Hand-over after my visit to the television mount maker.

They need a DC gear motor with its own arm and bracket, ready to screw in. The arm's tip drives a link that moves the screen. Volume is 20,000 a year; the price aim is 14 dollars each, delivered.

**Work**
- Swing axis to link pin: 140 mm. The pin is 3 mm; the link guides the tip sideways.
- Carry 0.28 kg at the tip, arm level, at 28 rpm. Give 0.57 N m when the link sticks.
- Nothing of ours may stop a full turn. Tip play: 4 mm at most.
- Life: 20,000 strokes of up to half a turn.
- Living room, dry, 5 to 40 °C. No louder than 45 dB(A) at 1 m.

**Supply**
- Their board gives 12 V on two wires, reversible, 1 A at most, with a current limit that we may set. Running load: 3.6 W at most.
- Free lead of at least 90 mm with a two-way plug, 2 mm pitch.

**Where it sits**
- Flat seat with five M3 threads: four on a 34.6 mm square, and one 32.7 mm further out in line with the front pair.
- The seat ends 3 mm ahead of the front pair. Ahead of that edge, and in a 29 mm wide bay midway between the threads, there is 10 mm of free depth below the seat.
- The swing axis runs front to back, 5.9 mm above the seat and midway between the four threads.
- Apart from the arm and the free lead, stay within 20 mm above the seat, 25 mm ahead of the front pair and 70 mm behind it. The arm swings in front.
- Two end switches belong to the mount. Their levers sit 18 mm ahead of the front pair and trip when something turning with the arm reaches 10 mm from the swing axis.

Mass: 150 g at most, since the unit rides on the moving frame.

**Design reasoning**

**What 0.28 kg at 140 mm asks of 3.6 W**

The load comes first. 0.28 kg × 9.81 × 0.14 m is 0.385 N m. A light arm adds about 0.003, so I rate the shaft at 0.39 N m. At 28 rpm that is 1.14 W out of 3.6 W, so motor and gears together must pass about a third of the power. The 0.57 N m for a stuck link puts 4.1 N on the tip, and I size the load path for that.

Half a turn at 28 rpm takes about 1.1 s, so 20,000 strokes are only six hours of running. A brushed motor should last that long, and it runs straight from a two-wire reversing supply. A brushless one would need a driver board, which the price can't carry.

I choose a flat-sided frame, 20.4 by 15.4 mm and 32 mm long, because magnets, commutators and brushes for it can be bought. Each of three poles gets 215 turns of 0.11 mm wire. I expect 12.2 ohm, 11.7 mN m/A and 58 mA free. At 0.26 A the rotor gives (0.26 − 0.058) × 11.7 = 2.4 mN m at about 7,200 rpm, so the reduction has to be near 256.

**Reducing 256 times around a low axis**

The axis lies 5.9 mm above the seat and the ceiling is at 20 mm, which leaves a radius of 14.1 mm above it. A worm drive is tempting, because it would hold the load without power. But a self-locking worm passes less than half its input. With this motor it needs 0.39/(256 × 0.5) = 3.0 mN m, or 0.32 A, which is 3.8 W. It misses the power limit even at its best.

Planetary stages in line with the motor fit the radius. Three stages would need about 6.3:1 each. In a 45-tooth ring of module 0.3 that means a sun of 8 or 9 teeth, whose root circle is under 2 mm, so it can't be pressed on a 2 mm rotor shaft. Four stages of 4:1 use suns and planets of 15 teeth each and give 256:1. At about 90 percent a stage I count on 65 percent: 2.36 mN m × 256 × 0.65 = 0.39 N m.

One ring, 22 mm outside and 18.6 mm long, serves all four stages, so a single broached profile does the work of four. The last stage carries the load. At 0.57 N m each of its three pins, 4.5 mm from the axis, takes 0.57/(3 × 0.0045) = 42 N, and each tooth contact takes 21 N. The nine planets of the last three stages are therefore case-hardened steel. They are hobbed, since module 0.3 is too fine to sinter. The first stage turns 64 times as fast as the arm and carries about a fiftieth of the torque, so its planets are moulded acetal, for the noise limit.

The three inner carriers have no bearings and float in the mesh. The output carrier is 3 mm thick, to grip its overhung pins. All carriers are 12.6 mm across, which leaves 0.25 mm to the ring's tips but only 0.8 mm of steel outside each pin. The load runs along the pin circle and not outward, but the press fit strains that steel by about 0.02/2 = 1 percent, past yield, so the bores must be reamed larger.

A die-cast zinc cover closes the front and a sintered steel adapter the rear. Four M2 × 22 screws clamp the ring between them.

**Getting the torque into a plastic arm**

The output shaft is hardened 420 stainless, 3.97 mm in diameter. Its weakest section is the 3.2 mm clip groove: 16 × 570/(π × 3.2³) = 89 MPa. It runs in one oil-filled bronze bush, 4 × 7 × 7 mm. Ball bearings would do nothing more at 28 rpm and a few newtons, and they cost more.

The arm is glass-filled nylon, 7.2 by 3 mm. In steel, a blade of that section would weigh 24 g and add 0.016 N m of its own, which takes the load past 0.39 N m. Nylon bends at 4.1 N × 126 mm/25.5 mm³ = 20 MPa where the blade leaves the root.

A D-shaped hole in the nylon is the obvious drive, but the shaft's flat is only 2.7 mm wide. The torque would press half of it with about 640 N, an average of 96 MPa over a 5 mm root. So a sintered steel hub takes the flat, and a 4 mm peg 7 mm from the axis takes the torque to the arm: 81 N, or about 4 MPa on the nylon. The peg bends at about 40 MPa. It is pressed into a reamed hole, so this joint adds no play until the nylon creeps; then the shaft's 0.03 mm lets the tip move 0.6 mm.

An M3 cone-point screw pulls the hub's flat onto the shaft's and keeps the hub on. The hub's lobes reach beyond 10 mm from the axis, 17 to 20 mm ahead of the front threads, where they work the end switches. A moulded-in brass bushing takes the link pin. A small eyelet with a 1.5 mm hole sits 103 mm out.

**A bracket that hangs into the bay**

The bracket needs an upright wall for the gearhead, flanges on the seat, a long leg to the fifth thread and a trough that dips 8.6 mm below the seat. Milled from solid it starts as 79 × 45 × 26 mm, about 250 g of aluminium, nearly all of it chips. A folded sheet leaves the wall unsupported at its sides unless it is welded. At 20,000 a year the price aim settles it: die-cast A380, with draft, rounded inner corners and gussets. Only the gearhead's seat, its 14 mm bore and the five small holes round it are machined. Four M2 × 5 screws go through the 2 mm wall into the zinc cover. The host's M3 screws get 3.4 mm holes.

**Building it, and taking it apart**

The rotor is wound on its shaft and goes into the drawn can after the magnets and their spring. The pinion is pressed on while the can is still open. Then the brush holder and rear cover close the motor, and the can's rim is staked over. The gear stages are greased and loaded from the rear of the ring. Two dowels stand 1.5 mm out of the ring, so the pinion is already in mesh when the adapter meets them.

The gearhead is screwed to the wall before arm and hub slide on together. The arm's root covers those screws, so in service the arm comes off first. The motor isn't meant to be opened. Two wires are soldered to the rear terminals and run twisted to the plug. They cross no moving joint.

**Against the hand-over note**

- *Load and speed:* not shown. I calculate 0.39 N m at 28 rpm and 0.26 A, which is 3.1 W of 3.6 W. That leaves almost no margin in speed, and the efficiency is still to be tested; below 65 percent the winding needs fewer turns.
- *Stuck link:* missed in some positions. With the limit set at 0.35 A, well under the board's 1 A, (0.35 − 0.058) × 11.7 × 256 × 0.65 gives 0.57 N m on average, but a rotor at standstill gives less in some positions. The limit must go up until the weakest position gives 0.57 N m.
- *Reach and pin:* met, 140 mm and a 3 mm bore.
- *Full turn:* met. The arm's rib clears the wall by 2.6 mm and the screw heads by 1.3 mm.
- *Tip play:* not shown. Teeth and bores give 0.07 mm at 4.5 mm, or 0.9° in the last stage and 1.2° with the others, which is about 2.9 mm of the 4 mm at the tip. With 0.6 mm from the arm's joint, 0.5 mm is left for tolerances, which must be added up before release.
- *Room:* met. 17.5 mm above the seat for the bracket and about 18.5 mm for the turning hub, of 20 mm; 8.6 mm of 10 below, 20 mm of 25 ahead, and about 62 mm of 70 behind with the wires' bend.
- *Seat, bay, plug and lead:* met for holes (34.6 and 32.7 mm), bay (26.6 of 29 mm), plug (2 mm pitch) and lead (over 100 mm of wire for 90 mm). The wall clears the seat's edge by only 0.2 mm, the play of the M3 holes, so it needs relief there.
- *End switches:* reach met, 11.3 and 12.5 mm for 10 mm; the switching angles are to be tested on the mount.
- *Mass:* I estimate 125 g, good to a fifth; to be weighed.
- *Noise, life and temperature:* to be tested.
- *Price:* not costed. The cast bracket, shared ring, plain bushes and brushed motor serve it.

Four weak spots remain. Without power, I estimate that friction holds only 0.28 N m, less than the full load, so the board must leave a holding current on. Whether it can is a question for the buyer; otherwise a brake is needed. There is no slip clutch: an arm blocked at full speed sees about 2 N m for a moment, so teeth, pins and press fits must be worked out for that, or a clutch added. The arm is soft sideways: unguided, I rate it at 2 N, with about 1 mm left to the bracket. And the gear case is closed only by its metal faces, which suits a dry room and nothing wetter.

design.py (build123d, millimetres) builds the pieces and their assembly, and ends with product, the parts list, where each made piece names the folder of its shop programs. Its other words: bodies: what moves as one, the first standing still; joins: how the copies of a body hold; joints: a tree, each at 0 in the pose drawn; couples: gears, screws, belts and cables; springs: their two ends; cables: drawn only; order: each copy with the way it comes from, and how far; show: about six seconds of the product at work; stands: false if it is held, hung or bolted down; mounted: what a wall, door or bench holds; planet: wheels on a carrier; part_of: the larger machine; in_place: wound, tied or threaded where it sits; carries: the load of its use; yearly: how many are made in a year; spec: the ratings, loads, sizes and flows of such a product; drives: what moves each axis; tools: tool points with their payload. Part 1 of 2:

FILE: design.py
"""DC gear motor arm assembly: a brushed 12 V motor, a 256:1 planetary gearhead, a die-cast bracket and a 140 mm arm.

The drive axis runs along Y, with the gearhead's mounting face at y = 0. Round pieces are built along their own Z,
which points from the arm toward the motor's tail; a "station" is a distance that way from the mounting face.
"""

from math import acos, asin, atan2, copysign, cos, degrees, hypot, pi, radians, sin, tan

from build123d import *


# ---- Pose
AXIS_H = 14.5
ARM_ANGLE = 27.5
PEG_ANGLE = 108  # from the arm to the hub's drive peg
ROTOR_ANGLE = 30
HUB_ANGLE = ARM_ANGLE + PEG_ANGLE
FLAT_ANGLE = HUB_ANGLE  # the shaft's flats face the peg
SET_SCREW_ANGLE = FLAT_ANGLE - 180

# ---- Screws: M2 pan heads to JIS B 1111; every screw has a patch of threadlocker
M2, M2_PITCH, M2_CORE, M2_CLEAR = 2, 0.4, 1.6, 2.2
HEAD_D, HEAD_H = 3.5, 1.3
MOUNT_SCREW_L, CASE_SCREW_L, MOTOR_SCREW_L = 5, 22, 3
M3, M3_PITCH, M3_CORE = 3, 0.5, 2.5
SET_SCREW_L, SET_SCREW_TIP, SET_SCREW_KEY = 4, 0.75, 1.5  # ISO 4027, with a cone point of 90 degrees; tightened to 0.6 N m

# ---- Bracket (built as it stands, its origin on the axis in the gearhead's seat)
WALL_T, WALL_STOCK, WALL_R, WALL_DRAFT = 2, 0.3, 11.6, 1
SEAT_D = 23.6  # spot face for the gearhead
FLANGE_TOP, FLANGE_T, FLANGE_L, FLANGE_CORNER = -3.7, 2.2, 43, 3
FLANGE_LEFT, FLANGE_RIGHT, LEG_X, LEG_W, LEG_R = 22.5, 20.6, 56.5, 8.6, 4
FLANGE_BOTTOM = FLANGE_TOP - FLANGE_T
TROUGH_T, TROUGH_TOP, TROUGH_FOOT, TROUGH_IN = 1.6, 13.3, 7.2, 6.4  # wall, then half widths
GUSSET_IN, GUSSET_OUT, GUSSET_END, GUSSET_RIGHT, GUSSET_LEFT = 12.2, 14.1, -2.2, 7.4, 3
FOOT_X, FOOT_R = 32, 3
DRAFT, CAST_R, EDGE_R = 2, 0.8, 0.4
HOST_HOLE_D, HOST_X, HOST_FRONT, HOST_REAR, HOST_LEG = 3.4, 17.3, -3.8, -38.4, 50  # clearance for the host's M3 screws
HOST_SEAT_D = 6.2  # flat for their heads (ISO 7045 is 5.6, with 0.2 of float a side), where a cove is in the way
HOST_HOLES = [(x, y) for x in (-HOST_X, HOST_X) for y in (HOST_FRONT, HOST_REAR)] + [(HOST_LEG, HOST_FRONT)]
GATE_Y, GATE_W, GATE_T, GATE_STUB = -17, 18, 1, 0.1
EJECTOR_D, EJECTOR_DEEP = 4.6, 0.15
EJECTORS = [(17.6, -32.5), (42.8, -4.2), (-17.6, -9.5), (-17.6, -32.5)]

# ---- Gears: four stages of 4:1 in one ring
MODULE, PRESSURE_ANGLE, BACKLASH, MOULDED_BACKLASH = 0.3, 20, 0.02, 0.05
SUN_Z, PLANET_Z, RING_Z, PLANETS, STAGES = 15, 15, 45, 3, 4
STAGE_RATIO = 1 + RING_Z // SUN_Z
ORBIT_R = MODULE * (SUN_Z + PLANET_Z) / 2
RING_TIP_R = 6.55  # short tips, which clear the planets' roots
PLANET_W, CARRIER_T, CARRIER_D, GEAR_GAP, TOOTH_EDGE = 2.2, 1.2, 12.6, 0.1, 0.2  # the carriers turn 0.25 inside the ring's tips, which leaves 0.8 beside their pins
STAGE_L = PLANET_W + CARRIER_T + 2 * GEAR_GAP
PIN_D, PIN_L, OUTPUT_PIN_L = 2, 3.4, 5  # the output carrier's pins are hardened dowels, ISO 8734
PRESS_BORE = 1.98  # reamed, for the 2 mm pins and rotor shaft
ACETAL_BORE, PIN_GATE_R, PIN_GATE_D, PIN_GATE_SUNK = 2.2, 1.55, 0.7, 0.15  # the gate lies sunk in a side face, clear of teeth and bore
PLANET_BORE = 2.03  # reamed, and moved 0.002 by the quench; with the teeth, the four stages lose 1.2 degrees at the shaft
PINION_W, OUTPUT_CARRIER_T = 3, 3
SUN_W, SUN_STUB_D, SUN_SEAT = PLANET_W + GEAR_GAP, 3.5, 3.47

# ---- Gear case
CASE_D, COVER_T, RING_L, ADAPTER_T = 22, 3.7, 18.6, 2.4
RING_END = COVER_T + RING_L
GEARHEAD_L = RING_END + ADAPTER_T
BOLT_R = 9  # the 22 mm gearhead face: four M2 on an 18 mm circle, pilot 14 x 2 with flats of 12
PILOT_D, PILOT_H, PILOT_FLATS, PILOT_PLAY = 14, 2, 12, 0.1
NOTCH_W, NOTCH_DEEP, CASE_SCREW_ANGLE = 3.8, 2.3, 45
RECESS_D, SPIGOT_H, SPIGOT_EDGE, ADAPTER_PLAY = 14.6, 0.9, 0.2, 0.05  # front cover and adapter each enter the ring by a spigot
PLATE_D, PLATE_T, PLATE_HOLE, PLATE_PLAY = 14.4, 0.3, 5.6, 0.05
FRONT_RECESS, REAR_RECESS = SPIGOT_H + 0.1, SPIGOT_H + PLATE_T + PLATE_PLAY
KEY_D, KEY_H, KEY_DEEP, KEY_ANGLE = 2.1, 1.7, 2.2, 22.5  # cast pins that clock the front cover: two in the ring, one in the bracket
DOWEL_D, DOWEL_L, DOWEL_HOLE, DOWEL_DEEP = 2, 6, 2.1, 5.5  # ISO 2338, pressed into the ring and free in the adapter
DOWEL_OUT = 1.5  # the pinion is in mesh before the adapter meets the dowels
POCKET_W, POCKET_R, POCKET_DEEP = 4, 4.5, 0.8  # for the motor screws' heads
LEAD_IN, LAND, SEAM = 0.3, 0.15, 0.15

# ---- Output shaft and its bearing
SHAFT_D, SHAFT_FLAT, SHAFT_OUT, FLAT_L, SHAFT_PLAY, SHAFT_PRESS = 4, 1.47, 14.5, 8, 0.03, 0.05
SHAFT_COLLAR_D, SHAFT_COLLAR_T = 5.5, 0.5  # the carrier is pressed on up to it, over the short end
SPOT_D = 2.2  # cone seat for the set screw, opposite the flat
BUSH_D, BUSH_L, BUSH_PRESS, BUSH_AT, BUSH_FLANGE_D, BUSH_FLANGE_T = 7, 7, 0.045, -2.9, 9, 1.5
BUSH_SHOULDER = BUSH_AT + BUSH_L - BUSH_FLANGE_T
FLANGE_RECESS = COVER_T + SPIGOT_H - BUSH_SHOULDER
SHIM_D, SHIM_BORE, SHIM_T, END_PLAY = 8, 4.05, 0.2, 0.05  # DIN 988; the outer shim is picked to leave this play at each end
CLIP_D, CLIP_T, GROOVE_D, GROOVE_W = 7, 0.6, 3.2, 0.7  # DIN 6799 3.2
INNER_SHIM_AT = BUSH_AT + BUSH_L + END_PLAY
OUTER_SHIM_AT = BUSH_AT - END_PLAY - SHIM_T
CLIP_AT = OUTER_SHIM_AT - CLIP_T
SHAFT_COLLAR_AT = INNER_SHIM_AT + SHIM_T
OUTPUT_CARRIER_AT = SHAFT_COLLAR_AT + SHAFT_COLLAR_T
LAST_PLANET_AT = OUTPUT_CARRIER_AT + OUTPUT_CARRIER_T + GEAR_GAP
SHAFT_END = OUTPUT_CARRIER_AT + OUTPUT_CARRIER_T

# ---- Arm (its flat outer face is z = 0). The host's link guides the tip; unguided, it is rated for 2 N across its plane, with 1 mm left to the bracket
ARM_AT, ARM_L, ARM_W, ARM_T, ARM_DRAFT = -9, 140, 7.2, 3, 1
ROOT_D, ROOT_BLEND, ROOT_BOSS_D, TIP_BOSS_H = 20, 8, 8, 5
ROOT_GAP, ARM_CORE = 0.25, 3.7  # to the E-clip; shaft and peg holes are cored, then reamed in one jig
ROOT_BOSS_H = CLIP_AT - ARM_AT - ROOT_GAP
RIB_L, RIB_W, RIB_H, RIB_R = 69, 2, 1.4, 0.8
EYE_X, EYE_Y, EYE_W, EYE_HOLE, EYE_T, EYE_BLEND = 103, -6, 4, 1.5, 1.3, 0.8
TIP_BORE, TIP_BUSH_D, TIP_FLANGE_D, TIP_FLANGE_T, TIP_CHAMFER = 3, 4.6, 5.6, 0.4, 0.4

# ---- Hub (its outer face is z = 0, the peg on +X)
HUB_AT, HUB_T, HUB_W = -16.2, 3, 8.2
HUB_BOSS_H, HUB_BOSS_X, HUB_BOSS_R = ARM_AT - HUB_AT, -1.5, 5  # the arm is pressed onto the peg up to this boss
HUB_BACK, HUB_FRONT, HUB_CORNER = -6, 11.5, 3.8
NOSE_ROOT, NOSE_TIP, NOSE_REACH, TAIL_ROOT, TAIL_TIP, TAIL_REACH = 8.2, 9.6, -5.6, -1.8, -3.4, 10.6
DIMPLE_R, DIMPLE_D, DIMPLE_DEEP, HUB_MOUTH = 7.5, 3, 1, 1.5  # the D-bore opens in a round mouth of that depth
PEG_R, PEG_D, PEG_L, PEG_HOLE, PEG_ROOT = 7, 4, 6, 3.97, 0.5  # 40 MPa of bending at the peak torque
SOCKET_R, SOCKET_W, SOCKET_ARC, SOCKET_H = 6.85, 6.2, 18, HUB_BOSS_H - HUB_T - PEG_ROOT
SET_SCREW_Z = 4.6  # the screw presses the shaft's flat onto the hub's, and its cone keeps the hub on
SPOT_AT, SPOT_POINT = HUB_AT + SET_SCREW_Z, (SHAFT_D - SHAFT_PLAY - SPOT_D) / 2

# ---- Motor of the 180 frame (z = 0 is the can's front face)
CAN_D, CAN_FLATS, CAN_L, CAN_T, CAN_CORNER, CAN_EDGE = 20.4, 15.4, 32, 0.8, 1.8, 1.3
VENT_Z, VENT_L, VENT_H = 2.6, 1.6, 2.8
BOSS_D, BOSS_H, BOSS_HOLE, BOSS_ROOT, BOSS_MOUTH, BOSS_FLOOR = 5.6, 2.2, 2.6, 0.3, 0.6, 0.2  # its three radii are restruck
MOTOR_SCREW_X, COLLAR_D, COLLAR_H = 5, 2.6, 1.2  # three turns of thread; the 0.4 that stands proud comes out of the hole
SLEEVE_D, SLEEVE_BORE, SLEEVE_L, SLEEVE_SEAT = 4.03, 2.03, 3, 3.97  # a 2 x 4 x 3 bush with its running and press allowances
LID_T, LID_Z, LID_STEP_D, LID_STEP_H, LID_BOSS_D, LID_BOSS_H, LID_PLAY = 0.5, 31.2, 9.4, 0.4, 5, 3.1, 0.05
LID_LEDGE = 0.25  # coined in the can's rim; brush holder and rear cover sit on it
STAKE_W, STAKE_IN, STAKE_ANGLE = 1.6, 0.25, 40
BRUSH_ADVANCE, STUD_R, STUD_ANGLE, STUD_D, STUD_PLAY, TERMINAL_COLLAR_D = 10, 7.6, 27, 1.9, 0.1, 2.7
HOLDER_T, HOLDER_HOLE, SKIRT_R, SKIRT_X, SKIRT_PLAY, SKIRT_GAP = 1, 5.6, 8.35, 6.2, 0.1, 0.3
GATE_RELIEF = 0.6  # one flat of the holder stands back from the can, for the gate's stub; the other keys it
TERMINAL_T, TERMINAL_W, TERMINAL_OUT, TERMINAL_EYE, SOLDER_D = 0.3, 1.6, 3.2, 0.8, 2.1
TERMINAL_FOOT_W, TERMINAL_FOOT_L, BARB_H, BARB_AT, BARB_L = 2.6, 4.2, 0.1, 0.5, 0.8
BACKING_L = 3  # a rib behind the foot takes the leaf's twist, away from the soldering heat
# Inside the motor
MAGNET_Z, MAGNET_L, MAGNET_W, MAGNET_BORE_R, MAGNET_EDGE, MAGNET_CORNER = 3.7, 18.5, 13.5, 6.6, 3.2, 1.2
LUG_W, LUG_H, SIDE_LUG_L, END_LUG_L = 1.2, 0.45, 8, 1.6
SPRING_WIRE, SPRING_Z, SPRING_LEG, SPRING_R, SPRING_FREE = 0.8, 1.4, 12, 2, 4  # each leg opens 4 degrees further than it sits: 3.3 N
ROTOR_SHAFT_D, ROTOR_SHAFT_L, ROTOR_SHAFT_Z, ROTOR_PLAY = 2, 39, -5.7, 0.25  # the play at each end
KNURL_D, STACK_BORE = 2.1, 2.05  # the stack passes the ground journal freely, and grips on a straight knurl
POLES, ROTOR_D, ROTOR_HUB_D, TOOTH_W, SHOE_T, SLOT_W = 3, 12.6, 4.6, 2, 0.9, 1.6
NECK_R = 1.3  # each tooth flares into its shoe, so that its flux has a tooth's width of steel past the pip's hole
LAMINATIONS, LAMINATION_T, STACK_Z = 32, 0.5, 4.9
STACK_L = LAMINATIONS * LAMINATION_T  # the die counts its sheets to this height, within 0.25
INTERLOCK_R, INTERLOCK_D, INTERLOCK_H, INTERLOCK_PRESS = 3.6, 1, 0.25, 0.02  # half shears, by which the die locks each sheet to the last
STACK_GAP = 0.5  # takes up the stack's tolerance: stack and commutator are each set to a gauge from the shaft's front end
INSULATOR_T, INSULATOR_D, INSULATOR_HUB_D, INSULATOR_BORE, INSULATOR_L = 0.8, 12.2, 4, 2.15, 2.7
PIP_R, PIP_D, PIP_L, PIP_HOLE = 5.2, 0.8, 1.5, 1  # three pips clock each insulator in holes of the stack, to about a degree; their play takes up the nylon's shrinkage
LINER_T, LINER_R, LINER_L = 0.125, 1.1, STACK_L + 1.4  # polyester film lines each slot, and laps over both insulators
TIMING_W, TIMING_L, TIMING_PLAY = 1, 1.3, 0.05  # the commutator's lug, in a notch of the insulator
COIL_IN, COIL_OUT, COIL_GAP, COIL_END, COIL_WIRE, COIL_TURNS = 2.2, 4.9, 0.4, 1.6, 0.11, 215
COMMUTATOR_D, COMMUTATOR_L, BAR_T, BAR_L, BAR_GAP, TANG_R, TANG_W, TANG_T = 4.2, 6.1, 0.3, 5.4, 10, 4.2, 0.8, 0.7
COMMUTATOR_BORE = 2.04  # bonded with epoxy, since a press fit would crack its phenolic core
SLIT_ANGLE = 90  # from a pole to the slit between its coil's bars: a brush bridges it when the pole faces a magnet
COMMUTATOR_Z = STACK_Z + STACK_L + INSULATOR_L + STACK_GAP
VARISTOR_D, VARISTOR_BORE, VARISTOR_T = 7.6, 4.5, 0.7
WASHER_D, WASHER_BORE, WASHER_T = 4, 2.1, 0.25
WASHER_Z = (STACK_Z - INSULATOR_L - WASHER_T, COMMUTATOR_Z + COMMUTATOR_L)
SLEEVE_Z = (WASHER_Z[0] - ROTOR_PLAY - SLEEVE_L, WASHER_Z[1] + WASHER_T + ROTOR_PLAY)
LEAF_T, LEAF_W, LEAF_Z, LEAF_BEND, LEAF_R, LEAF_FREE = 0.12, 3, 26.2, 80, 0.4, 9  # bent 9 degrees further than it sits: 0.27 N on the brush
LEAF_OFFSET, LEAF_HEEL, LEAF_TIP = 4.2, -1.2, 1.6
BRUSH_W, BRUSH_L, BRUSH_STUB, BRUSH_STUB_H, BRUSH_PRESS = 1.5, 2.4, 1.1, 0.6, 0.03

# ---- Lead and plug
WIRE_D, TWIST, TWIST_PHASE = 1.5, 10, 195
PLUG_W, PLUG_H, PLUG_L, PLUG_PITCH = 4.4, 3, 6.9, 2
GRIP_W, GRIP_H, GRIP_T, LIP_H = 5.8, 4.5, 1, 0.3
WINDOW_W, WINDOW_L, LATCH_W, LATCH_H = 1.2, 2, 1.8, 0.7
CONTACT_W, CONTACT_H, CONTACT_L, CONTACT_PRESS = 1.6, 2.2, 4.5, 0.04

UP = (Align.CENTER, Align.CENTER, Align.MIN)


def polar(r, angle):
    return r * cos(radians(angle)), r * sin(radians(angle))


def circle_of(r, count, angle=0):
    return [polar(r, angle + 360 * k / count) for k in range(count)]


def outline(corners, plane=Plane.XY):
    """A face through corners (x, y) or (x, y, radius)."""
    with BuildSketch() as sketch:
        Polygon(*[c[:2] for c in corners], align=None)
        for x, y, r in (c for c in corners if len(c) == 3):
            fillet(sketch.vertices().sort_by_distance((x, y, 0))[0], r)
    face = sketch.sketch.face()
    return plane * (face if face.normal_at().Z > 0 else -face)


def section(corners):
    """A half section (radius, z) to revolve about Z."""
    return outline(corners, Plane.XZ)


def bush_section(bore, outside, length, edge):
    """Each chamfer ends in a land, as a powder punch leaves it."""
    a, b = bore / 2, outside / 2
    end = [(a, edge), (a + LAND, edge), (a + LAND + edge, 0), (b - LAND - edge, 0), (b - LAND, edge), (b, edge)]
    return section(end + [(r, length - z) for r, z in end[::-1]])


def teeth(count, inner, outer, thicker):
    """An involute outline between two radii, with a tooth on +X that is so much thicker than half a pitch."""
    pitch = MODULE * count / 2
    base = pitch * cos(radians(PRESSURE_ANGLE))
    involute = lambda r: tan(acos(min(base / r, 1))) - acos(min(base / r, 1))
    half = lambda r: degrees((pi * MODULE / 2 + thicker) / (2 * pitch) + involute(pitch) - involute(r))
    start, step = max(base, inner), 360 / count
    with BuildSketch() as sketch:
        with BuildLine():
            for middle in (k * step for k in range(count)):
                for side in (-1, 1):
                    ThreePointArc(*[polar(r, middle + side * half(r)) for r in (start, pitch, outer)])
                    if start > inner:
                        Line(polar(inner, middle + side * half(start)), polar(start, middle + side * half(start)))
                ThreePointArc(*[polar(outer, middle + side * half(outer)) for side in (-1, 0, 1)])
                ThreePointArc(polar(inner, middle + half(start)), polar(inner, middle + step / 2), polar(inner, middle + step - half(start)))
        make_face()
    face = sketch.sketch.face()
    return face if face.normal_at().Z > 0 else -face


def spur(count, backlash=BACKLASH):
    return teeth(count, MODULE * (count / 2 - 1.25), MODULE * (count / 2 + 1), -backlash)


def ring_teeth():
    """The room inside the ring, with a tooth gap on +X."""
    return teeth(RING_Z, RING_TIP_R, MODULE * (RING_Z / 2 + 1.25), BACKLASH)


def can_section(inset=0):
    with BuildSketch() as sketch:
        Circle(CAN_D / 2 - inset)
        Rectangle(CAN_D, CAN_FLATS - 2 * inset, mode=Mode.INTERSECT)
        fillet([v for v in sketch.vertices() if abs(v.Y) > 1], CAN_CORNER - inset)
    return sketch.sketch


def d_bore(d):
    """With its flat on +X."""
    with BuildSketch() as sketch:
        Circle(d / 2)
        with Locations((SHAFT_FLAT, 0)):
            Rectangle(d, d, align=(Align.MIN, Align.CENTER), mode=Mode.SUBTRACT)
    return sketch.sketch


def pole_star(d=ROTOR_D):
    shoe = ROTOR_D / 2 - SHOE_T
    necks = [spot for side in (1, -1) for spot in circle_of(shoe, POLES, side * degrees(asin(TOOTH_W / 2 / shoe)))]
    with BuildSketch() as sketch:
        Circle(d / 2)
        Circle(shoe, mode=Mode.SUBTRACT)
        with PolarLocations(ROTOR_D / 2, POLES, 180 / POLES):
            Rectangle(4 * SHOE_T, SLOT_W, mode=Mode.SUBTRACT)
        with PolarLocations(0, POLES):
            Rectangle((ROTOR_D - SHOE_T) / 2, TOOTH_W, align=(Align.MIN, Align.CENTER))
        Circle(ROTOR_HUB_D / 2)
        fillet([sketch.vertices().sort_by_distance((*spot, 0))[0] for spot in necks], NECK_R)
    return sketch.sketch


def blind_hole(d, deep):
    """Drilled from z = 0, its mouth chamfered."""
    return Solid.revolve(section([(0, 0), (d / 2 + SEAM, 0), (d / 2, SEAM), (d / 2, deep), (0, deep + 0.3 * d)]), 360, Axis.Z)


def edges_at(part, z, radius, at=(0, 0)):
    """The round edges of that radius at that height, about Z or another spot."""
    return [e for e in part.edges().filter_by(GeomType.CIRCLE) if abs(e.radius - radius) < 0.05 and (e.arc_center - Vector(*at, z)).length < 0.01]


# ---------------------------------------------------------------- bracket, arm and hub
WALL_KEY, RING_KEYS = polar(BOLT_R, -KEY_ANGLE), circle_of(BOLT_R, 2, KEY_ANGLE)
WALL_HOLES = [*circle_of(BOLT_R, 4), WALL_KEY]


def wall_tangent(x):
    """Where the wall's top edge, rising from the flange at x, meets its round crown."""
    return polar(WALL_R, degrees(atan2(FLANGE_TOP, x) + acos(WALL_R / hypot(x, FLANGE_TOP)) * (1 if x > 0 else -1)))


def trough_outside():
    return [(-TROUGH_TOP, FLANGE_BOTTOM), (-TROUGH_FOOT, -AXIS_H), (TROUGH_FOOT, -AXIS_H), (TROUGH_TOP, FLANGE_BOTTOM)]


def wall_outline():
    """A crown round the gearhead, falling to both flanges, with a foot under the long leg."""
    lean = tan(radians(DRAFT))
    foot = FOOT_X - 2 * lean * (AXIS_H + FLANGE_BOTTOM)
    with BuildSketch() as sketch:
        with BuildLine():
            Polyline(wall_tangent(-FLANGE_LEFT), (-FLANGE_LEFT + lean * FLANGE_T, FLANGE_TOP), (-FLANGE_LEFT, FLANGE_BOTTOM), *trough_outside()[:2], (foot, -AXIS_H),
                     (FOOT_X, FLANGE_BOTTOM), (LEG_X, FLANGE_BOTTOM), (LEG_X - lean * FLANGE_T, FLANGE_TOP), wall_tangent(LEG_X))
            ThreePointArc(wall_tangent(LEG_X), (0, WALL_R), wall_tangent(-FLANGE_LEFT))
        make_face()
        for corner, r in (((foot, -AXIS_H), FOOT_R), (trough_outside()[0], CAST_R)):
            fillet(vertices().sort_by_distance((*corner, 0))[0], r)
    return Plane.XZ.offset(-WALL_T) * sketch.sketch


def wall_face(z):
    """The y of the wall's drafted inner face, which is thickest at the parting line."""
    return -WALL_STOCK - tan(radians(WALL_DRAFT)) * (WALL_R - FLANGE_BOTTOM - abs(z - FLANGE_BOTTOM))


def pilot_core():
    """The slide's pin, which leaves stock for boring."""
    return Solid.make_cone(PILOT_D / 2 - 0.25, PILOT_D / 2 - 0.42, WALL_T + 0.8)


def make_bracket(as_cast=False):
    lean, top, sunk = tan(radians(DRAFT)), WALL_R + 1, FLANGE_TOP - 0.2
    with BuildPart() as bracket:
        # Wall, its top edges rounded
        extrude(wall_outline(), amount=2 * WALL_T, dir=(0, -1, 0))
        extrude(outline([(WALL_T, -top - 3), (WALL_T, top), *[(wall_face(z), z) for z in (top, FLANGE_BOTTOM, -top - 3)]], Plane.YZ), amount=2 * LEG_X, both=True, mode=Mode.INTERSECT)
        fillet([e for e in bracket.edges() if e.center().Z > FLANGE_TOP + 1 and e.bounding_box().size.Y < 1], EDGE_R)
        # Flanges: straight on the left, an L on the right
        c, inner = FLANGE_CORNER, GUSSET_IN + 0.3
        left = [(-inner, 0), (-FLANGE_LEFT, 0), (-FLANGE_LEFT, c - FLANGE_L), (c - FLANGE_LEFT, -FLANGE_L), (-inner, -FLANGE_L)]
        right = [(inner, 0), (inner, -FLANGE_L), (FLANGE_RIGHT - c, -FLANGE_L), (FLANGE_RIGHT, c - FLANGE_L), (FLANGE_RIGHT, -LEG_W, LEG_R), (LEG_X - c, -LEG_W), (LEG_X, c - LEG_W), (LEG_X, 0)]
        for corners in (left, right):
            with BuildPart() as flange:
                extrude(outline(corners, Plane.XY.offset(FLANGE_BOTTOM)), amount=FLANGE_T, taper=DRAFT)
                fillet([e for e in flange.edges().group_by(Axis.Z)[-1] if e.center().Y < -1 and abs(e.center().X) > GUSSET_OUT], EDGE_R)
        # Trough under the motor, whose sides rise on as gussets
        rise, cove = top - FLANGE_TOP, GUSSET_OUT + CAST_R
        side = [(TROUGH_IN, TROUGH_T - AXIS_H, CAST_R), (GUSSET_IN, FLANGE_TOP), (GUSSET_IN + lean * rise, top), (GUSSET_OUT - lean * rise, top), (GUSSET_OUT, FLANGE_TOP - 0.02, CAST_R),
                (cove, FLANGE_TOP - 0.02), (cove, FLANGE_BOTTOM), (TROUGH_TOP, FLANGE_BOTTOM, CAST_R), (TROUGH_FOOT, -AXIS_H)]
        with BuildPart() as trough:
            extrude(outline(side + [(-p[0], *p[1:]) for p in side[::-1]], Plane.XZ), amount=FLANGE_L + 1)
            for way, high in ((1, GUSSET_RIGHT), (-1, GUSSET_LEFT)):
                end = lambda z: -FLANGE_L + lean * (z - FLANGE_BOTTOM)
                beyond = [(0, high), (0, 2 * top), (-2 * FLANGE_L, 2 * top), (-2 * FLANGE_L, -2 * AXIS_H), (end(-2 * AXIS_H), -2 * AXIS_H), (end(GUSSET_END), GUSSET_END, 2 * EDGE_R)]
                extrude(outline(beyond, Plane.YZ), amount=way * FLANGE_LEFT, mode=Mode.SUBTRACT)
            fillet([e for e in trough.edges() if e.center().Z > GUSSET_END + 1 and e.length > FLANGE_L / 2], EDGE_R)
        # Inside the trough the wall's draft runs on down to the floor
        with BuildPart():
            extrude(outline([(x - copysign(0.3, x), z) for x, z in trough_outside()], Plane.XZ), amount=WALL_T)
            floor = wall_face(FLANGE_BOTTOM) - tan(radians(WALL_DRAFT)) * (AXIS_H + FLANGE_BOTTOM)
            extrude(outline([(0, FLANGE_BOTTOM), (wall_face(FLANGE_BOTTOM), FLANGE_BOTTOM), (floor, -AXIS_H), (0, -AXIS_H)], Plane.YZ), amount=FLANGE_LEFT, both=True, mode=Mode.INTERSECT)
        fillet([e for e in bracket.edges() if -1 < e.center().Y < -WALL_STOCK and abs(e.center().X) < GUSSET_IN and TROUGH_T / 2 - AXIS_H < e.center().Z < FLANGE_TOP and e.length > 0.3], 0.6)
        # Coves between wall and gussets
        for way, high in ((1, GUSSET_RIGHT), (-1, GUSSET_LEFT)):
            with BuildPart():
                for z in (sunk, high - 1):
                    x, y = way * (GUSSET_OUT - lean * (z - FLANGE_TOP) - 0.02), wall_face(z) + 0.02
                    with BuildSketch(Plane.XY.offset(z)):
                        add(outline([(x, y, CAST_R), (x + way * CAST_R * 1.05, y), (x + way * CAST_R * 1.05, 0), (x - way * 0.3, 0), (x - way * 0.3, y - CAST_R * 1.05), (x, y - CAST_R * 1.05)]))
                loft(ruled=True)
        # Coves between wall and flanges
        face = wall_face(FLANGE_TOP) + 0.02
        cove = [(0, sunk), (0, FLANGE_TOP + CAST_R), (face + 0.02, FLANGE_TOP + CAST_R), (face, FLANGE_TOP - 0.02, CAST_R), (face - CAST_R, FLANGE_TOP - 0.02), (face - CAST_R, sunk)]
        for start, end in ((inner + 1, LEG_X - 4.5), (1.6 - FLANGE_LEFT, -inner - 1)):
            extrude(outline(cove, Plane.YZ.offset(start)), amount=end - start)
        # Stub of the gate, left by the trim die
        with Locations((-FLANGE_LEFT - GATE_STUB, GATE_Y, FLANGE_BOTTOM)):
            Box(1, GATE_W, GATE_T, align=(Align.MIN, Align.CENTER, Align.MIN))
        # Host holes, cored, the seats of the host's screws, and the ejector pins' marks
        with Locations(*[(x, y, FLANGE_BOTTOM) for x, y in HOST_HOLES]):
            Cone(HOST_HOLE_D / 2, HOST_HOLE_D / 2 + lean * FLANGE_T, FLANGE_T, align=UP, mode=Mode.SUBTRACT)
        with Locations(*[(x, y, FLANGE_TOP) for x, y in HOST_HOLES]):
            Cone(HOST_SEAT_D / 2, HOST_SEAT_D / 2 + lean * CAST_R, CAST_R, align=UP, mode=Mode.SUBTRACT)
        with Locations(*[(x, y, FLANGE_TOP - EJECTOR_DEEP) for x, y in EJECTORS]):
            Cylinder(EJECTOR_D / 2, EJECTOR_DEEP, align=UP, mode=Mode.SUBTRACT)
        if as_cast:
            with Locations(Plane.XZ.offset(-WALL_T)):
                add(pilot_core(), mode=Mode.SUBTRACT)
        else:
            # Machined: the gearhead's seat, pilot bore, screw holes and the hole for its pin
            with Locations(Plane.XZ):
                Cylinder(SEAT_D / 2, WALL_T, align=UP, mode=Mode.SUBTRACT)
                Cylinder(PILOT_D / 2, 3 * WALL_T, mode=Mode.SUBTRACT)
                with Locations((0, 0, -LEAD_IN)):
                    Cone(PILOT_D / 2, PILOT_D / 2 + LEAD_IN, LEAD_IN, align=UP, mode=Mode.SUBTRACT)
                with Locations(*WALL_HOLES):
                    Cylinder(M2_CLEAR / 2, 3 * WALL_T, mode=Mode.SUBTRACT)
    return bracket.part


def make_arm(as_moulded=False):
    with BuildPart() as arm:
        # Blade and root in one outline
        with BuildSketch() as plan:
            with Locations((ARM_L / 2, 0)):
                SlotCenterToCenter(ARM_L, ARM_W)
            Circle(ROOT_D / 2)
            fillet([v for v in plan.vertices() if 0 < v.X < ROOT_D and abs(v.Y) > 1], ROOT_BLEND)
        extrude(amount=ARM_T, taper=ARM_DRAFT)
        # Bosses at root and tip, and the rib, on the side toward the motor
        for x, d, high in ((0, ROOT_BOSS_D, ROOT_BOSS_H), (ARM_L, ARM_W - 0.2, TIP_BOSS_H)):
            with BuildSketch(Plane.XY.offset(ARM_T)):
                with Locations((x, 0)):
                    Circle(d / 2)
            extrude(amount=high - ARM_T, taper=ARM_DRAFT)
        with BuildSketch(Plane.XY.offset(ARM_T)):
            with Locations((RIB_L / 2, 0)):
                SlotOverall(RIB_L, RIB_W)
        extrude(amount=RIB_H, taper=3 * ARM_DRAFT)
        fillet([e for e in arm.edges() if abs(e.center().Z - ARM_T - RIB_H) < 0.01 and e.bounding_box().max.X > ROOT_BOSS_D], RIB_R)
        fillet([e for e in arm.edges() if abs(e.center().Z - ARM_T) < 0.01 and e.bounding_box().max.X < RIB_L + 1 and e.bounding_box().size.Y < ROOT_BOSS_D + 0.1 and abs(e.center().Y) < RIB_W], EDGE_R)
        # Eyelet on the lower edge, blended into the blade
        w, edge = EYE_W / 2, -ARM_W / 2 + 0.03
        side = [(w + 2 * EYE_BLEND, 0), (w + 2 * EYE_BLEND, edge), (w, edge, EYE_BLEND), (w, EYE_Y - w, w - 0.05)]
        extrude(outline([(EYE_X + x, *p) for x, *p in side] + [(EYE_X - x, *p) for x, *p in side[::-1]]), amount=EYE_T)
        # Socket for the hub's drive peg, thick where the peg pushes
        with BuildSketch():
            SlotArc(Edge.make_circle(SOCKET_R, start_angle=PEG_ANGLE - SOCKET_ARC / 2, end_angle=PEG_ANGLE + SOCKET_ARC / 2), SOCKET_W)
        extrude(amount=SOCKET_H, dir=(0, 0, -1), taper=ARM_DRAFT)
        # Holes: shaft and peg, with their lead-ins; eyelet; room for the tip bushing
        for at, d in (((0, 0), ARM_CORE if as_moulded else SHAFT_D), (polar(PEG_R, PEG_ANGLE), ARM_CORE if as_moulded else PEG_HOLE), ((EYE_X, EYE_Y), EYE_HOLE), ((ARM_L, 0), TIP_BUSH_D)):
            with Locations(at):
                Cylinder(d / 2, 3 * TIP_BOSS_H, mode=Mode.SUBTRACT)
        if not as_moulded:
            chamfer(edges_at(arm, ROOT_BOSS_H, SHAFT_D / 2) + edges_at(arm, -SOCKET_H, PEG_HOLE / 2, polar(PEG_R, PEG_ANGLE)), LEAD_IN)
    return arm.part


def tip_bushing_section():
    bore, body, rim, c = TIP_BORE / 2, TIP_BUSH_D / 2, TIP_FLANGE_D / 2, TIP_CHAMFER
    return [(bore + c, -TIP_FLANGE_T), (rim, -TIP_FLANGE_T), (rim, 0), (body, 0), (body, TIP_BOSS_H), (bore + c, TIP_BOSS_H), (bore, TIP_BOSS_H - c), (bore, c - TIP_FLANGE_T)]


def make_tip_bushing():
    with BuildPart() as bushing:
        revolve(section(tip_bushing_section()), Axis.Z)
    return bushing.part


def hub_outline():
    """The plate with its nose and tail, the cams for the host's end switches."""
    w = HUB_W / 2
    return outline([(HUB_FRONT, w, HUB_CORNER), (TAIL_ROOT, w, 1.8), (TAIL_TIP, TAIL_REACH, 0.8), (HUB_BACK, TAIL_REACH - 0.8, 1.4),
                    (HUB_BACK, -w, HUB_CORNER), (NOSE_ROOT, -w, 1), (NOSE_TIP, NOSE_REACH, 0.6), (HUB_FRONT, NOSE_REACH, 0.8)])


def hub_boss():
    with BuildSketch() as sketch:
        add(hub_outline())
        with Locations((HUB_BOSS_X, 0)):
            Circle(HUB_BOSS_R, mode=Mode.INTERSECT)
    return sketch.sketch


def make_hub(as_pressed=False):
    """Each chamfer ends in a land, as a powder punch leaves it."""
    peg, tip, bore = PEG_D / 2, HUB_T + PEG_L, SHAFT_D / 2
    with BuildPart() as hub:
        # Plate, its outer edge chamfered, and the boss round the shaft
        extrude(Plane.XY.offset(LEAD_IN) * hub_outline(), amount=HUB_T - LEAD_IN)
        with BuildSketch(Plane.XY.offset(LEAD_IN)):
            add(hub_outline())
            offset(amount=-LAND)
        extrude(amount=LEAD_IN, dir=(0, 0, -1), taper=45)
        extrude(Plane.XY.offset(HUB_T) * hub_boss(), amount=HUB_BOSS_H - HUB_T)
        # Drive peg, with a fillet at its root and a dimple behind it
        post = [(0, HUB_T), (peg, HUB_T), (peg, tip - LEAD_IN), (peg - LAND, tip - LEAD_IN), (peg - LAND - LEAD_IN, tip), (0, tip)]
        revolve(Pos(PEG_R, 0) * section(post), Axis((PEG_R, 0, 0), (0, 0, 1)))
        fillet(edges_at(hub, HUB_T, peg, (PEG_R, 0)), PEG_ROOT)
        with Locations((DIMPLE_R, 0)):
            Cone(DIMPLE_D / 2, DIMPLE_D / 6, DIMPLE_DEEP, align=UP, mode=Mode.SUBTRACT)
        # D-bore with its lead-in; drilled: its round mouth and the set screw's thread
        extrude(d_bore(SHAFT_D), amount=HUB_BOSS_H, mode=Mode.SUBTRACT)
        with Locations((0, 0, HUB_BOSS_H - LEAD_IN)):
            Cone(bore + LAND, bore + LAND + LEAD_IN, LEAD_IN, align=UP, mode=Mode.SUBTRACT)
        if not as_pressed:
            add(blind_hole(SHAFT_D, HUB_MOUTH), mode=Mode.SUBTRACT)
            with Locations(Location((0, 0, SET_SCREW_Z), (0, -90, 0))):
                Cylinder(M3 / 2, -HUB_BACK, align=UP, mode=Mode.SUBTRACT)
    return hub.part


# ---------------------------------------------------------------- gearhead
def bushing_core():
    """The die's pin, which leaves stock for reaming."""
    return Solid.make_cone(BUSH_D / 2 - 0.25, BUSH_D / 2 - 0.42, PILOT_H + BUSH_SHOULDER, Plane.XY.offset(-PILOT_H))


def make_front_cover(as_cast=False):
    with BuildPart() as cover:
        # Pilot, flange and the spigot that enters the ring
        Cylinder((PILOT_D - PILOT_PLAY) / 2, PILOT_H, align=(Align.CENTER, Align.CENTER, Align.MAX))
        chamfer(cover.edges().group_by(Axis.Z)[0], LEAD_IN)
        Box(PILOT_FLATS, PILOT_D, 2 * PILOT_H, rotation=(0, 0, CASE_SCREW_ANGLE), mode=Mode.INTERSECT)
        Cone(CASE_D / 2 - 0.07, CASE_D / 2, COVER_T, align=UP)
        with Locations((0, 0, COVER_T)):
            Cylinder((RECESS_D - PILOT_PLAY) / 2, SPIGOT_H, align=UP)
        chamfer(cover.edges().group_by(Axis.Z)[-1], SPIGOT_EDGE)
        # Pins that clock it to the ring and to the bracket
        with Locations(*[Pos(*spot, COVER_T) for spot in RING_KEYS], Location(WALL_KEY, (180, 0, 0))):
            Cone(KEY_D / 2, KEY_D / 2 - 0.03, KEY_H, align=UP)
        chamfer([e for e in cover.edges() if min(abs(e.center().Z - z) for z in (-KEY_H, COVER_T + KEY_H)) < 0.01 and e.length < pi * KEY_D and e.geom_type == GeomType.CIRCLE and e.radius < KEY_D], LEAD_IN)
        # Notches for the case screws' heads
        with BuildSketch():
            with PolarLocations(BOLT_R + NOTCH_W / 2, 4, CASE_SCREW_ANGLE):
                SlotCenterToCenter(NOTCH_W, NOTCH_W)
        extrude(amount=NOTCH_DEEP, taper=DRAFT, mode=Mode.SUBTRACT)
        with PolarLocations(BOLT_R, 4, CASE_SCREW_ANGLE):
            Cylinder(M2_CLEAR / 2, COVER_T, align=UP, mode=Mode.SUBTRACT)
        # Recess for the bushing's flange; its seat, cored and reamed; the mounting threads
        with Locations((0, 0, BUSH_SHOULDER)):
            Cone(BUSH_FLANGE_D / 2 + 0.2, BUSH_FLANGE_D / 2 + 0.3, FLANGE_RECESS, align=UP, mode=Mode.SUBTRACT)
        if as_cast:
            add(bushing_core(), mode=Mode.SUBTRACT)
        else:
            Cylinder(BUSH_D / 2, 4 * COVER_T, mode=Mode.SUBTRACT)
            chamfer(edges_at(cover, BUSH_SHOULDER, BUSH_D / 2), LEAD_IN)
            with PolarLocations(BOLT_R, 4):
                Cylinder(M2 / 2, COVER_T, align=UP, mode=Mode.SUBTRACT)
    return cover.part


DOWELS = circle_of(BOLT_R, 2, 90)


def make_ring_gear():
    with BuildPart() as ring:
        Cylinder(CASE_D / 2, RING_L, align=UP)
        chamfer(ring.edges().filter_by(GeomType.CIRCLE), SEAM)
        extrude(ring_teeth(), amount=RING_L, mode=Mode.SUBTRACT)
        # Recesses for the front cover's spigot, and for the retaining plate and the adapter's spigot
        for z, deep in ((0, FRONT_RECESS), (RING_L - REAR_RECESS, REAR_RECESS)):
            with Locations((0, 0, z)):
                Cylinder(RECESS_D / 2, deep, align=UP, mode=Mode.SUBTRACT)
        chamfer(edges_at(ring, 0, RECESS_D / 2) + edges_at(ring, RING_L, RECESS_D / 2), LEAD_IN)
        # Four holes for the case screws; blind ones for the front cover's pins and for the dowels
        with PolarLocations(BOLT_R, 4, CASE_SCREW_ANGLE):
            Cylinder(M2_CLEAR / 2, RING_L, align=UP, mode=Mode.SUBTRACT)
        with Locations(*RING_KEYS):
            add(blind_hole(M2_CLEAR, KEY_DEEP), mode=Mode.SUBTRACT)
        with Locations(*[Location((*spot, RING_L), (180, 0, 0)) for spot in DOWELS]):
            add(blind_hole(PRESS_BORE, DOWEL_DEEP), mode=Mode.SUBTRACT)
    return ring.part


def adapter_pocket():
    """It runs right across the spigot, and leaves two arcs of it."""
    with BuildSketch() as sketch:
        Rectangle(RECESS_D + 1, POCKET_W)
        Circle(POCKET_R)
        Circle((RECESS_D - ADAPTER_PLAY) / 2, mode=Mode.INTERSECT)
    return sketch.sketch


def make_adapter(as_pressed=False):
    """Its z = 0 lies on the ring. Spigot and bore centre the motor, whose boss has a lead-in."""
    r, spigot, bore, edge, nose = CASE_D / 2, (RECESS_D - ADAPTER_PLAY) / 2, (BOSS_D + ADAPTER_PLAY) / 2, ADAPTER_T - LEAD_IN, SPIGOT_EDGE - SPIGOT_H
    with BuildPart() as adapter:
        revolve(section([(bore, -SPIGOT_H), (spigot - LAND - SPIGOT_EDGE, -SPIGOT_H), (spigot - LAND, nose), (spigot, nose), (spigot, 0), (r, 0), (r, edge), (r - LAND, edge),
                         (r - LAND - LEAD_IN, ADAPTER_T), (bore + LAND + LEAD_IN, ADAPTER_T), (bore + LAND, edge), (bore, edge)]), Axis.Z)
        extrude(Plane.XY.offset(-SPIGOT_H) * adapter_pocket(), amount=SPIGOT_H + POCKET_DEEP, mode=Mode.SUBTRACT)
        # Motor screws, dowels, case screws
        if not as_pressed:
            for spots, d in ((circle_of(MOTOR_SCREW_X, 2), M2_CLEAR), (DOWELS, DOWEL_HOLE), (circle_of(BOLT_R, 4, CASE_SCREW_ANGLE), M2)):
                with Locations(*spots):
                    Cylinder(d / 2, ADAPTER_T, align=UP, mode=Mode.SUBTRACT)
            chamfer([e for spot in DOWELS for e in edges_at(adapter, 0, DOWEL_HOLE / 2, spot)], LEAD_IN)
    return adapter.part


def make_output_shaft():
    """Its z is the station."""
    r, seat, collar, groove = (SHAFT_D - SHAFT_PLAY) / 2, SHAFT_D / 2, SHAFT_COLLAR_D / 2, OUTER_SHIM_AT - GROOVE_W
    with BuildPart() as shaft:
        revolve(section([(0, -SHAFT_OUT), (r - LEAD_IN, -SHAFT_OUT), (r, LEAD_IN - SHAFT_OUT), (r, groove), (GROOVE_D / 2, groove), (GROOVE_D / 2, OUTER_SHIM_AT), (r, OUTER_SHIM_AT),
                         (r, SHAFT_COLLAR_AT), (collar, SHAFT_COLLAR_AT), (collar, OUTPUT_CARRIER_AT), (seat, OUTPUT_CARRIER_AT), (seat, SHAFT_END - LEAD_IN), (seat - LEAD_IN, SHAFT_END), (0, SHAFT_END)]), Axis.Z)
        # Flats for the hub and the carrier, and the set screw's seat
        for station, long in ((-SHAFT_OUT, FLAT_L), (OUTPUT_CARRIER_AT, OUTPUT_CARRIER_T)):
            with Locations((SHAFT_FLAT, 0, station)):
                Box(SHAFT_D, SHAFT_D, long, align=(Align.MIN, Align.CENTER, Align.MIN), mode=Mode.SUBTRACT)
        with Locations(Location((-SPOT_POINT, 0, SPOT_AT), (0, -90, 0))):
            Cone(0, SPOT_D, SPOT_D, align=UP, mode=Mode.SUBTRACT)
    return shaft.part


def make_output_bushing():
    with BuildPart() as bushing:
        revolve(bush_section(SHAFT_D, BUSH_D + BUSH_PRESS, BUSH_L, LEAD_IN), Axis.Z)
        with BuildSketch(Plane.XY.offset(BUSH_L)):
            Circle(BUSH_FLANGE_D / 2)
            Circle(BUSH_D / 2 - 2 * LEAD_IN, mode=Mode.SUBTRACT)
        extrude(amount=-BUSH_FLANGE_T)
    return bushing.part


def carrier_disc(thick, seat):
    with BuildPart() as disc:
        Cylinder(CARRIER_D / 2, thick, align=UP)
        extrude(seat, amount=thick, mode=Mode.SUBTRACT)
        with PolarLocations(ORBIT_R, PLANETS):
            Cylinder(PRESS_BORE / 2, thick, align=UP, mode=Mode.SUBTRACT)
    return disc.part


def make_output_carrier():
    """The shaft enters at z = 0."""
    with BuildPart() as disc:
        add(carrier_disc(OUTPUT_CARRIER_T, d_bore(SHAFT_D - SHAFT_PRESS)))
        Cone(SHAFT_D / 2 + LEAD_IN, 0, SHAFT_D / 2 + LEAD_IN, align=UP, mode=Mode.SUBTRACT)
    return disc.part


def make_carrier_plate():
    return carrier_disc(CARRIER_T, Circle(SUN_SEAT / 2))


def pin(d, length):
    with BuildPart() as rod:
        Cylinder(d / 2, length, align=UP)
        chamfer(rod.edges().filter_by(GeomType.CIRCLE), d / 10)
    return rod.part


def make_planet_pin():
    return pin(PIN_D, PIN_L)


def gear_blank(count, width):
    """The turned outline that chamfers the ends of the teeth."""
    r, c = MODULE * (count / 2 + 1) + 0.1, TOOTH_EDGE + 0.1
    return section([(0, 0), (r - c, 0), (r, c), (r, width - c), (r - c, width), (0, width)])


def make_sun_gear():
    """The teeth end at z = 0, where the stub enters the carrier plate of the stage before."""
    with BuildPart() as sun:
        extrude(spur(SUN_Z), amount=-SUN_W)
        revolve(Pos(0, 0, -SUN_W) * gear_blank(SUN_Z, SUN_W), Axis.Z, mode=Mode.INTERSECT)
        Cylinder(SUN_STUB_D / 2, CARRIER_T, align=UP)
        chamfer(sun.edges().group_by(Axis.Z)[-1], TOOTH_EDGE)
    return sun.part


def gear(count, width, bore):
    with BuildPart() as wheel:
        extrude(spur(count), amount=width)
        revolve(gear_blank(count, width), Axis.Z, mode=Mode.INTERSECT)
        Cylinder(bore / 2, width, align=UP, mode=Mode.SUBTRACT)
    return wheel.part


def make_steel_planet():
    return gear(PLANET_Z, PLANET_W, PLANET_BORE)


def make_acetal_planet():
    """The teeth are chamfered at the end where the pinion enters."""
    with BuildPart() as wheel:
        extrude(spur(PLANET_Z, MOULDED_BACKLASH), amount=PLANET_W)
        revolve(Pos(0, 0, -PLANET_W) * gear_blank(PLANET_Z, 2 * PLANET_W), Axis.Z, mode=Mode.INTERSECT)
        Cylinder(ACETAL_BORE / 2, PLANET_W, align=UP, mode=Mode.SUBTRACT)
        with Locations((PIN_GATE_R, 0)):
            Cylinder(PIN_GATE_D / 2, PIN_GATE_SUNK, align=UP, mode=Mode.SUBTRACT)
    return wheel.part


def make_pinion():
    return gear(SUN_Z, PINION_W, PRESS_BORE)


def washer(outside, bore, thick):
    with BuildPart() as disc:
        with BuildSketch():
            Circle(outside / 2)
            Circle(bore / 2, mode=Mode.SUBTRACT)
        extrude(amount=thick)
    return disc.part


def make_retaining_plate():
    return washer(PLATE_D, PLATE_HOLE, PLATE_T)


# ---------------------------------------------------------------- motor
def can_outside(length=CAN_L):
    """The room that the can takes, as the drawing die gives it."""
    with BuildPart() as body:
        extrude(can_section(), amount=length)
        fillet(body.edges().group_by(Axis.Z)[0], CAN_EDGE)
        Cylinder(BOSS_D / 2, BOSS_H, align=(Align.CENTER, Align.CENTER, Align.MAX))
        fillet(body.edges().group_by(Axis.Z)[0], CAN_T + BOSS_FLOOR)
        fillet(edges_at(body, 0, BOSS_D / 2), BOSS_ROOT)
    return body.part


def can_inside(length=CAN_L):
    with BuildPart() as room:
        extrude(Plane.XY.offset(CAN_T) * can_section(CAN_T), amount=length - CAN_T)
        fillet(room.edges().group_by(Axis.Z)[0], CAN_EDGE - CAN_T)
        with Locations((0, 0, CAN_T - BOSS_H)):
            Cylinder(SLEEVE_SEAT / 2, BOSS_H, align=UP)
        fillet(edges_at(room, CAN_T, SLEEVE_SEAT / 2), BOSS_MOUTH)
        fillet(edges_at(room, CAN_T - BOSS_H, SLEEVE_SEAT / 2), BOSS_FLOOR)
        extrude(Plane.XY.offset(LID_Z - HOLDER_T) * can_section(CAN_T - LID_LEDGE), amount=length - LID_Z + HOLDER_T)
        # Collars, extruded for the threads
        with PolarLocations(MOTOR_SCREW_X, 2):
            Cylinder(COLLAR_D / 2, COLLAR_H, align=UP, mode=Mode.SUBTRACT)
        fillet([e for spot in circle_of(MOTOR_SCREW_X, 2) for e in edges_at(room, CAN_T, COLLAR_D / 2, spot)], BOSS_FLOOR)
    return room.part

def make_motor_can(staked=True):
    with BuildPart() as can:
        add(can_outside())
        add(can_inside(), mode=Mode.SUBTRACT)
        Cylinder(BOSS_HOLE / 2, 3 * BOSS_H, mode=Mode.SUBTRACT)
        with PolarLocations(MOTOR_SCREW_X, 2):
            Cylinder(M2 / 2, COLLAR_H, align=UP, mode=Mode.SUBTRACT)
        with BuildSketch(Plane.YZ):
            with Locations((0, VENT_Z)):
                SlotOverall(VENT_H, VENT_L)
        extrude(amount=CAN_D, both=True, mode=Mode.SUBTRACT)
        if staked:
            # The magnets' stops, half sheared in the lower flat: before the magnets go in, but listed with the stakes
            for x, z, wide, long in ((MAGNET_EDGE - LUG_W / 2, MAGNET_Z + MAGNET_L / 2, LUG_W, SIDE_LUG_L), (MAGNET_EDGE + END_LUG_L / 2, MAGNET_Z - LUG_W / 2, END_LUG_L, LUG_W)):
                for y, mode in ((CAN_T - CAN_FLATS / 2, Mode.ADD), (-CAN_FLATS / 2, Mode.SUBTRACT)):
                    with Locations((x, y, z), (-x, y, z)):
                        Box(wide, LUG_H, long, align=(Align.CENTER, Align.MIN, Align.CENTER), mode=mode)
            # Four stakes: the rim is nicked and pushed in over the rear cover
            bore, high = CAN_D / 2 - CAN_T + LID_LEDGE, CAN_L - LID_Z - LID_T
            for angle in (STAKE_ANGLE, -STAKE_ANGLE, 180 + STAKE_ANGLE, 180 - STAKE_ANGLE):
                with Locations(Location((0, 0, CAN_L - high), angle)):
                    with Locations((bore, 0)):
                        Box(2 * STAKE_IN, STAKE_W, high, align=UP)
                    with Locations((CAN_D / 2, 0)):
                        Box(2 * STAKE_IN, STAKE_W, high, align=UP, mode=Mode.SUBTRACT)
    return can.part


STUDS = [polar(STUD_R, BRUSH_ADVANCE + side + way * STUD_ANGLE) for side in (0, 180) for way in (1, -1)]
TERMINALS = [polar(STUD_R, BRUSH_ADVANCE + side) for side in (0, 180)]


def lid_faces(reach):
    """The rear cover's inner and outer face as (radius, z), from the axis out to reach."""
    seat, boss, step, t = SLEEVE_SEAT / 2, LID_BOSS_D / 2, LID_STEP_D / 2, LID_T
    inner = [(0, LID_BOSS_H - t), (seat, LID_BOSS_H - t, 0.2), (seat, LID_STEP_H, t + 0.1), (step - 0.9, LID_STEP_H), (step - 0.1, 0), (reach, 0)]
    outer = [(0, LID_BOSS_H), (boss, LID_BOSS_H, t + 0.2), (boss, LID_STEP_H + t, 0.1), (step - 0.8, LID_STEP_H + t), (step, t), (reach, t)]
    return inner, outer


def make_rear_cover():
    inner, outer = lid_faces(CAN_D / 2)
    with BuildPart() as lid:
        revolve(section(inner + outer[::-1]), Axis.Z)
        extrude(can_section(CAN_T - LID_LEDGE + LID_PLAY), amount=LID_BOSS_H, mode=Mode.INTERSECT)
        for spots, d in ((STUDS, STUD_D), (TERMINALS, TERMINAL_COLLAR_D)):
            with Locations(*spots):
                Cylinder((d + STUD_PLAY) / 2, LID_BOSS_H, align=UP, mode=Mode.SUBTRACT)
    return lid.part


def holder_section(inset):
    """The can's section, with the gate's flat set back on +Y."""
    with BuildSketch() as sketch:
        add(can_section(inset))
        with Locations((0, CAN_FLATS / 2 - inset - GATE_RELIEF)):
            Rectangle(CAN_D, CAN_FLATS, align=(Align.CENTER, Align.MIN), mode=Mode.SUBTRACT)
    return sketch.sketch


def make_brush_holder():
    """Its z = 0 lies against the rear cover; the two skirts keep the magnets from sliding back."""
    deep = LID_Z - MAGNET_Z - MAGNET_L - SKIRT_GAP
    with BuildPart() as holder:
        extrude(holder_section(CAN_T + SKIRT_PLAY), amount=-deep, taper=0.5)
        with BuildSketch(Plane.XY.offset(-HOLDER_T)):
            Circle(SKIRT_R)
            Rectangle(2 * SKIRT_X, CAN_D)
        extrude(amount=-deep, taper=-0.5, mode=Mode.SUBTRACT)
        # The floor, which sits on the can's ledge
        extrude(holder_section(CAN_T - LID_LEDGE + LID_PLAY), amount=-HOLDER_T)
        fillet([e for e in holder.edges() if abs(e.center().Z + HOLDER_T) < 0.01 and abs(e.center().X) > SKIRT_X - 0.1 and hypot(e.center().X, e.center().Y) < SKIRT_R + 0.01], 0.25)
        Cylinder(HOLDER_HOLE / 2, 3 * HOLDER_T, mode=Mode.SUBTRACT)
        # Ribs behind the terminals' feet
        with Locations((0, 0, -HOLDER_T)):
            with PolarLocations(STUD_R + TERMINAL_T / 2, 2, BRUSH_ADVANCE):
                Box(1, TERMINAL_FOOT_W, BACKING_L, align=(Align.MIN, Align.CENTER, Align.MAX))
        # Studs and terminal collars, which show through the rear cover
        with Locations(*STUDS):
            Cylinder(STUD_D / 2, LID_T, align=UP)
        with Locations(*TERMINALS):
            Cylinder(TERMINAL_COLLAR_D / 2, LID_T + 0.3, align=UP)
        with PolarLocations(STUD_R, 2, BRUSH_ADVANCE):
            Box(TERMINAL_T, TERMINAL_W, 2 * HOLDER_T, mode=Mode.SUBTRACT)
    return holder.part


def terminal_corners():
    """Along +X from the shoulder that bears on the holder's floor; a barb on each edge bites into the slot."""
    w, foot, tip = TERMINAL_W / 2, TERMINAL_FOOT_W / 2, HOLDER_T + LID_T + TERMINAL_OUT
    edge = [(-TERMINAL_FOOT_L, foot, 0.2), (0, foot, 0.2), (0, w), (BARB_AT, w), (BARB_AT, w + BARB_H), (BARB_AT + BARB_L, w), (tip, w, w - 0.1)]
    return [(x, -y, *r) for x, y, *r in edge] + edge[::-1]


TERMINAL_EYE_X = HOLDER_T + LID_T + TERMINAL_OUT - TERMINAL_W / 2 - 0.1


def make_terminal():
    with BuildPart() as terminal:
        extrude(outline(terminal_corners()), amount=TERMINAL_T)
        with Locations((TERMINAL_EYE_X, 0)):
            Cylinder(TERMINAL_EYE / 2, TERMINAL_T, align=UP, mode=Mode.SUBTRACT)
    return terminal.part


def make_solder_bead():
    """Round a terminal's eye, in the terminal's coordinates."""
    with BuildPart() as bead:
        with Locations((TERMINAL_EYE_X, 0, TERMINAL_T / 2)):
            Sphere(SOLDER_D / 2)
        add(make_terminal(), mode=Mode.SUBTRACT)
    return bead.part


LEAF_X = STUD_R - TERMINAL_T / 2
LEAF_KNEE = (LEAF_OFFSET + LEAF_T - LEAF_X * cos(radians(LEAF_BEND))) / sin(radians(LEAF_BEND))


def make_brush_leaf():
    """Drawn round the motor's axis: the heel lies on a terminal at +X, the arm carries the brush at LEAF_BEND."""
    along = Vector(*polar(1, LEAF_BEND + 90))
    tip = lambda r: tuple(Vector(*polar(r, LEAF_BEND)) + along * LEAF_TIP)[:2]
    inner_knee = (LEAF_X - LEAF_T, LEAF_KNEE - LEAF_T * tan(radians(LEAF_BEND / 2)), LEAF_R)
    with BuildPart() as leaf:
        extrude(outline([(LEAF_X, LEAF_HEEL), (LEAF_X, LEAF_KNEE, LEAF_R + LEAF_T), tip(LEAF_OFFSET + LEAF_T), tip(LEAF_OFFSET), inner_knee, (LEAF_X - LEAF_T, LEAF_HEEL)]), amount=LEAF_W)
        with Locations(Location((*polar(LEAF_OFFSET, LEAF_BEND), LEAF_W / 2), LEAF_BEND)):
            Box(1, BRUSH_STUB, BRUSH_STUB, mode=Mode.SUBTRACT)
    return leaf.part


def make_brush():
    """Along +X from the commutator, whose curve its face has."""
    with BuildPart() as brush:
        Box(LEAF_OFFSET, BRUSH_W, BRUSH_L, align=(Align.MIN, Align.CENTER, Align.CENTER))
        Box(LEAF_OFFSET + BRUSH_STUB_H, BRUSH_STUB + BRUSH_PRESS, BRUSH_STUB + BRUSH_PRESS, align=(Align.MIN, Align.CENTER, Align.CENTER))
        Cylinder(COMMUTATOR_D / 2, BRUSH_L, mode=Mode.SUBTRACT)
    return brush.part


def make_magnet():
    with BuildPart() as magnet:
        with BuildSketch() as plan:
            Circle(CAN_D / 2 - CAN_T)
            Rectangle(CAN_D, MAGNET_W, mode=Mode.INTERSECT)
            fillet([v for v in plan.vertices() if abs(v.Y) > 1], MAGNET_CORNER)
        extrude(amount=MAGNET_L)
        Cylinder(MAGNET_BORE_R, MAGNET_L, align=UP, mode=Mode.SUBTRACT)
        split(bisect_by=Plane.YZ.offset(MAGNET_EDGE))
    return magnet.part


SPRING_X = MAGNET_EDGE - SPRING_WIRE / 2


def make_magnet_spring():
    """A hairpin in the XZ plane, its bow at z = 0 and its legs toward -Z."""
    with BuildPart() as spring:
        with BuildLine(Plane.XZ) as wire:
            FilletPolyline((-SPRING_X, -SPRING_LEG), (-SPRING_X, 0), (SPRING_X, 0), (SPRING_X, -SPRING_LEG), radius=SPRING_R)
        with BuildSketch(Plane.XY.offset(-SPRING_LEG)):
            with Locations((-SPRING_X, 0)):
                Circle(SPRING_WIRE / 2)
        sweep(path=wire.line)
    return spring.part


def make_motor_sleeve():
    with BuildPart() as sleeve:
        revolve(bush_section(SLEEVE_BORE, SLEEVE_D, SLEEVE_L, 0.1), Axis.Z)
    return sleeve.part


def rotor_shaft_section():
    """From the front end: journal, knurl with a lead-in at each end, journal."""
    r, knurl, c, start = ROTOR_SHAFT_D / 2, KNURL_D / 2, ROTOR_SHAFT_D / 10, STACK_Z - ROTOR_SHAFT_Z
    return [(r - c, 0), (r, c), (r, start - LEAD_IN), (knurl, start), (knurl, start + STACK_L), (r, start + STACK_L + LEAD_IN), (r, ROTOR_SHAFT_L - c), (r - c, ROTOR_SHAFT_L)]


def make_rotor_shaft():
    with BuildPart() as shaft:
        revolve(section([(0, 0), *rotor_shaft_section(), (0, ROTOR_SHAFT_L)]), Axis.Z)
    return shaft.part


def make_lamination():
    with BuildPart() as lamination:
        extrude(pole_star(), amount=LAMINATION_T)
        Cylinder(STACK_BORE / 2, LAMINATION_T, align=UP, mode=Mode.SUBTRACT)
        with PolarLocations(PIP_R, POLES):
            Cylinder(PIP_HOLE / 2, LAMINATION_T, align=UP, mode=Mode.SUBTRACT)
        # Interlocks: a peg above and a pit below
        with PolarLocations(INTERLOCK_R, POLES):
            Cylinder(INTERLOCK_D / 2, LAMINATION_T + INTERLOCK_H, align=UP)
            Cylinder((INTERLOCK_D - INTERLOCK_PRESS) / 2, INTERLOCK_H, align=UP, mode=Mode.SUBTRACT)
    return lamination.part
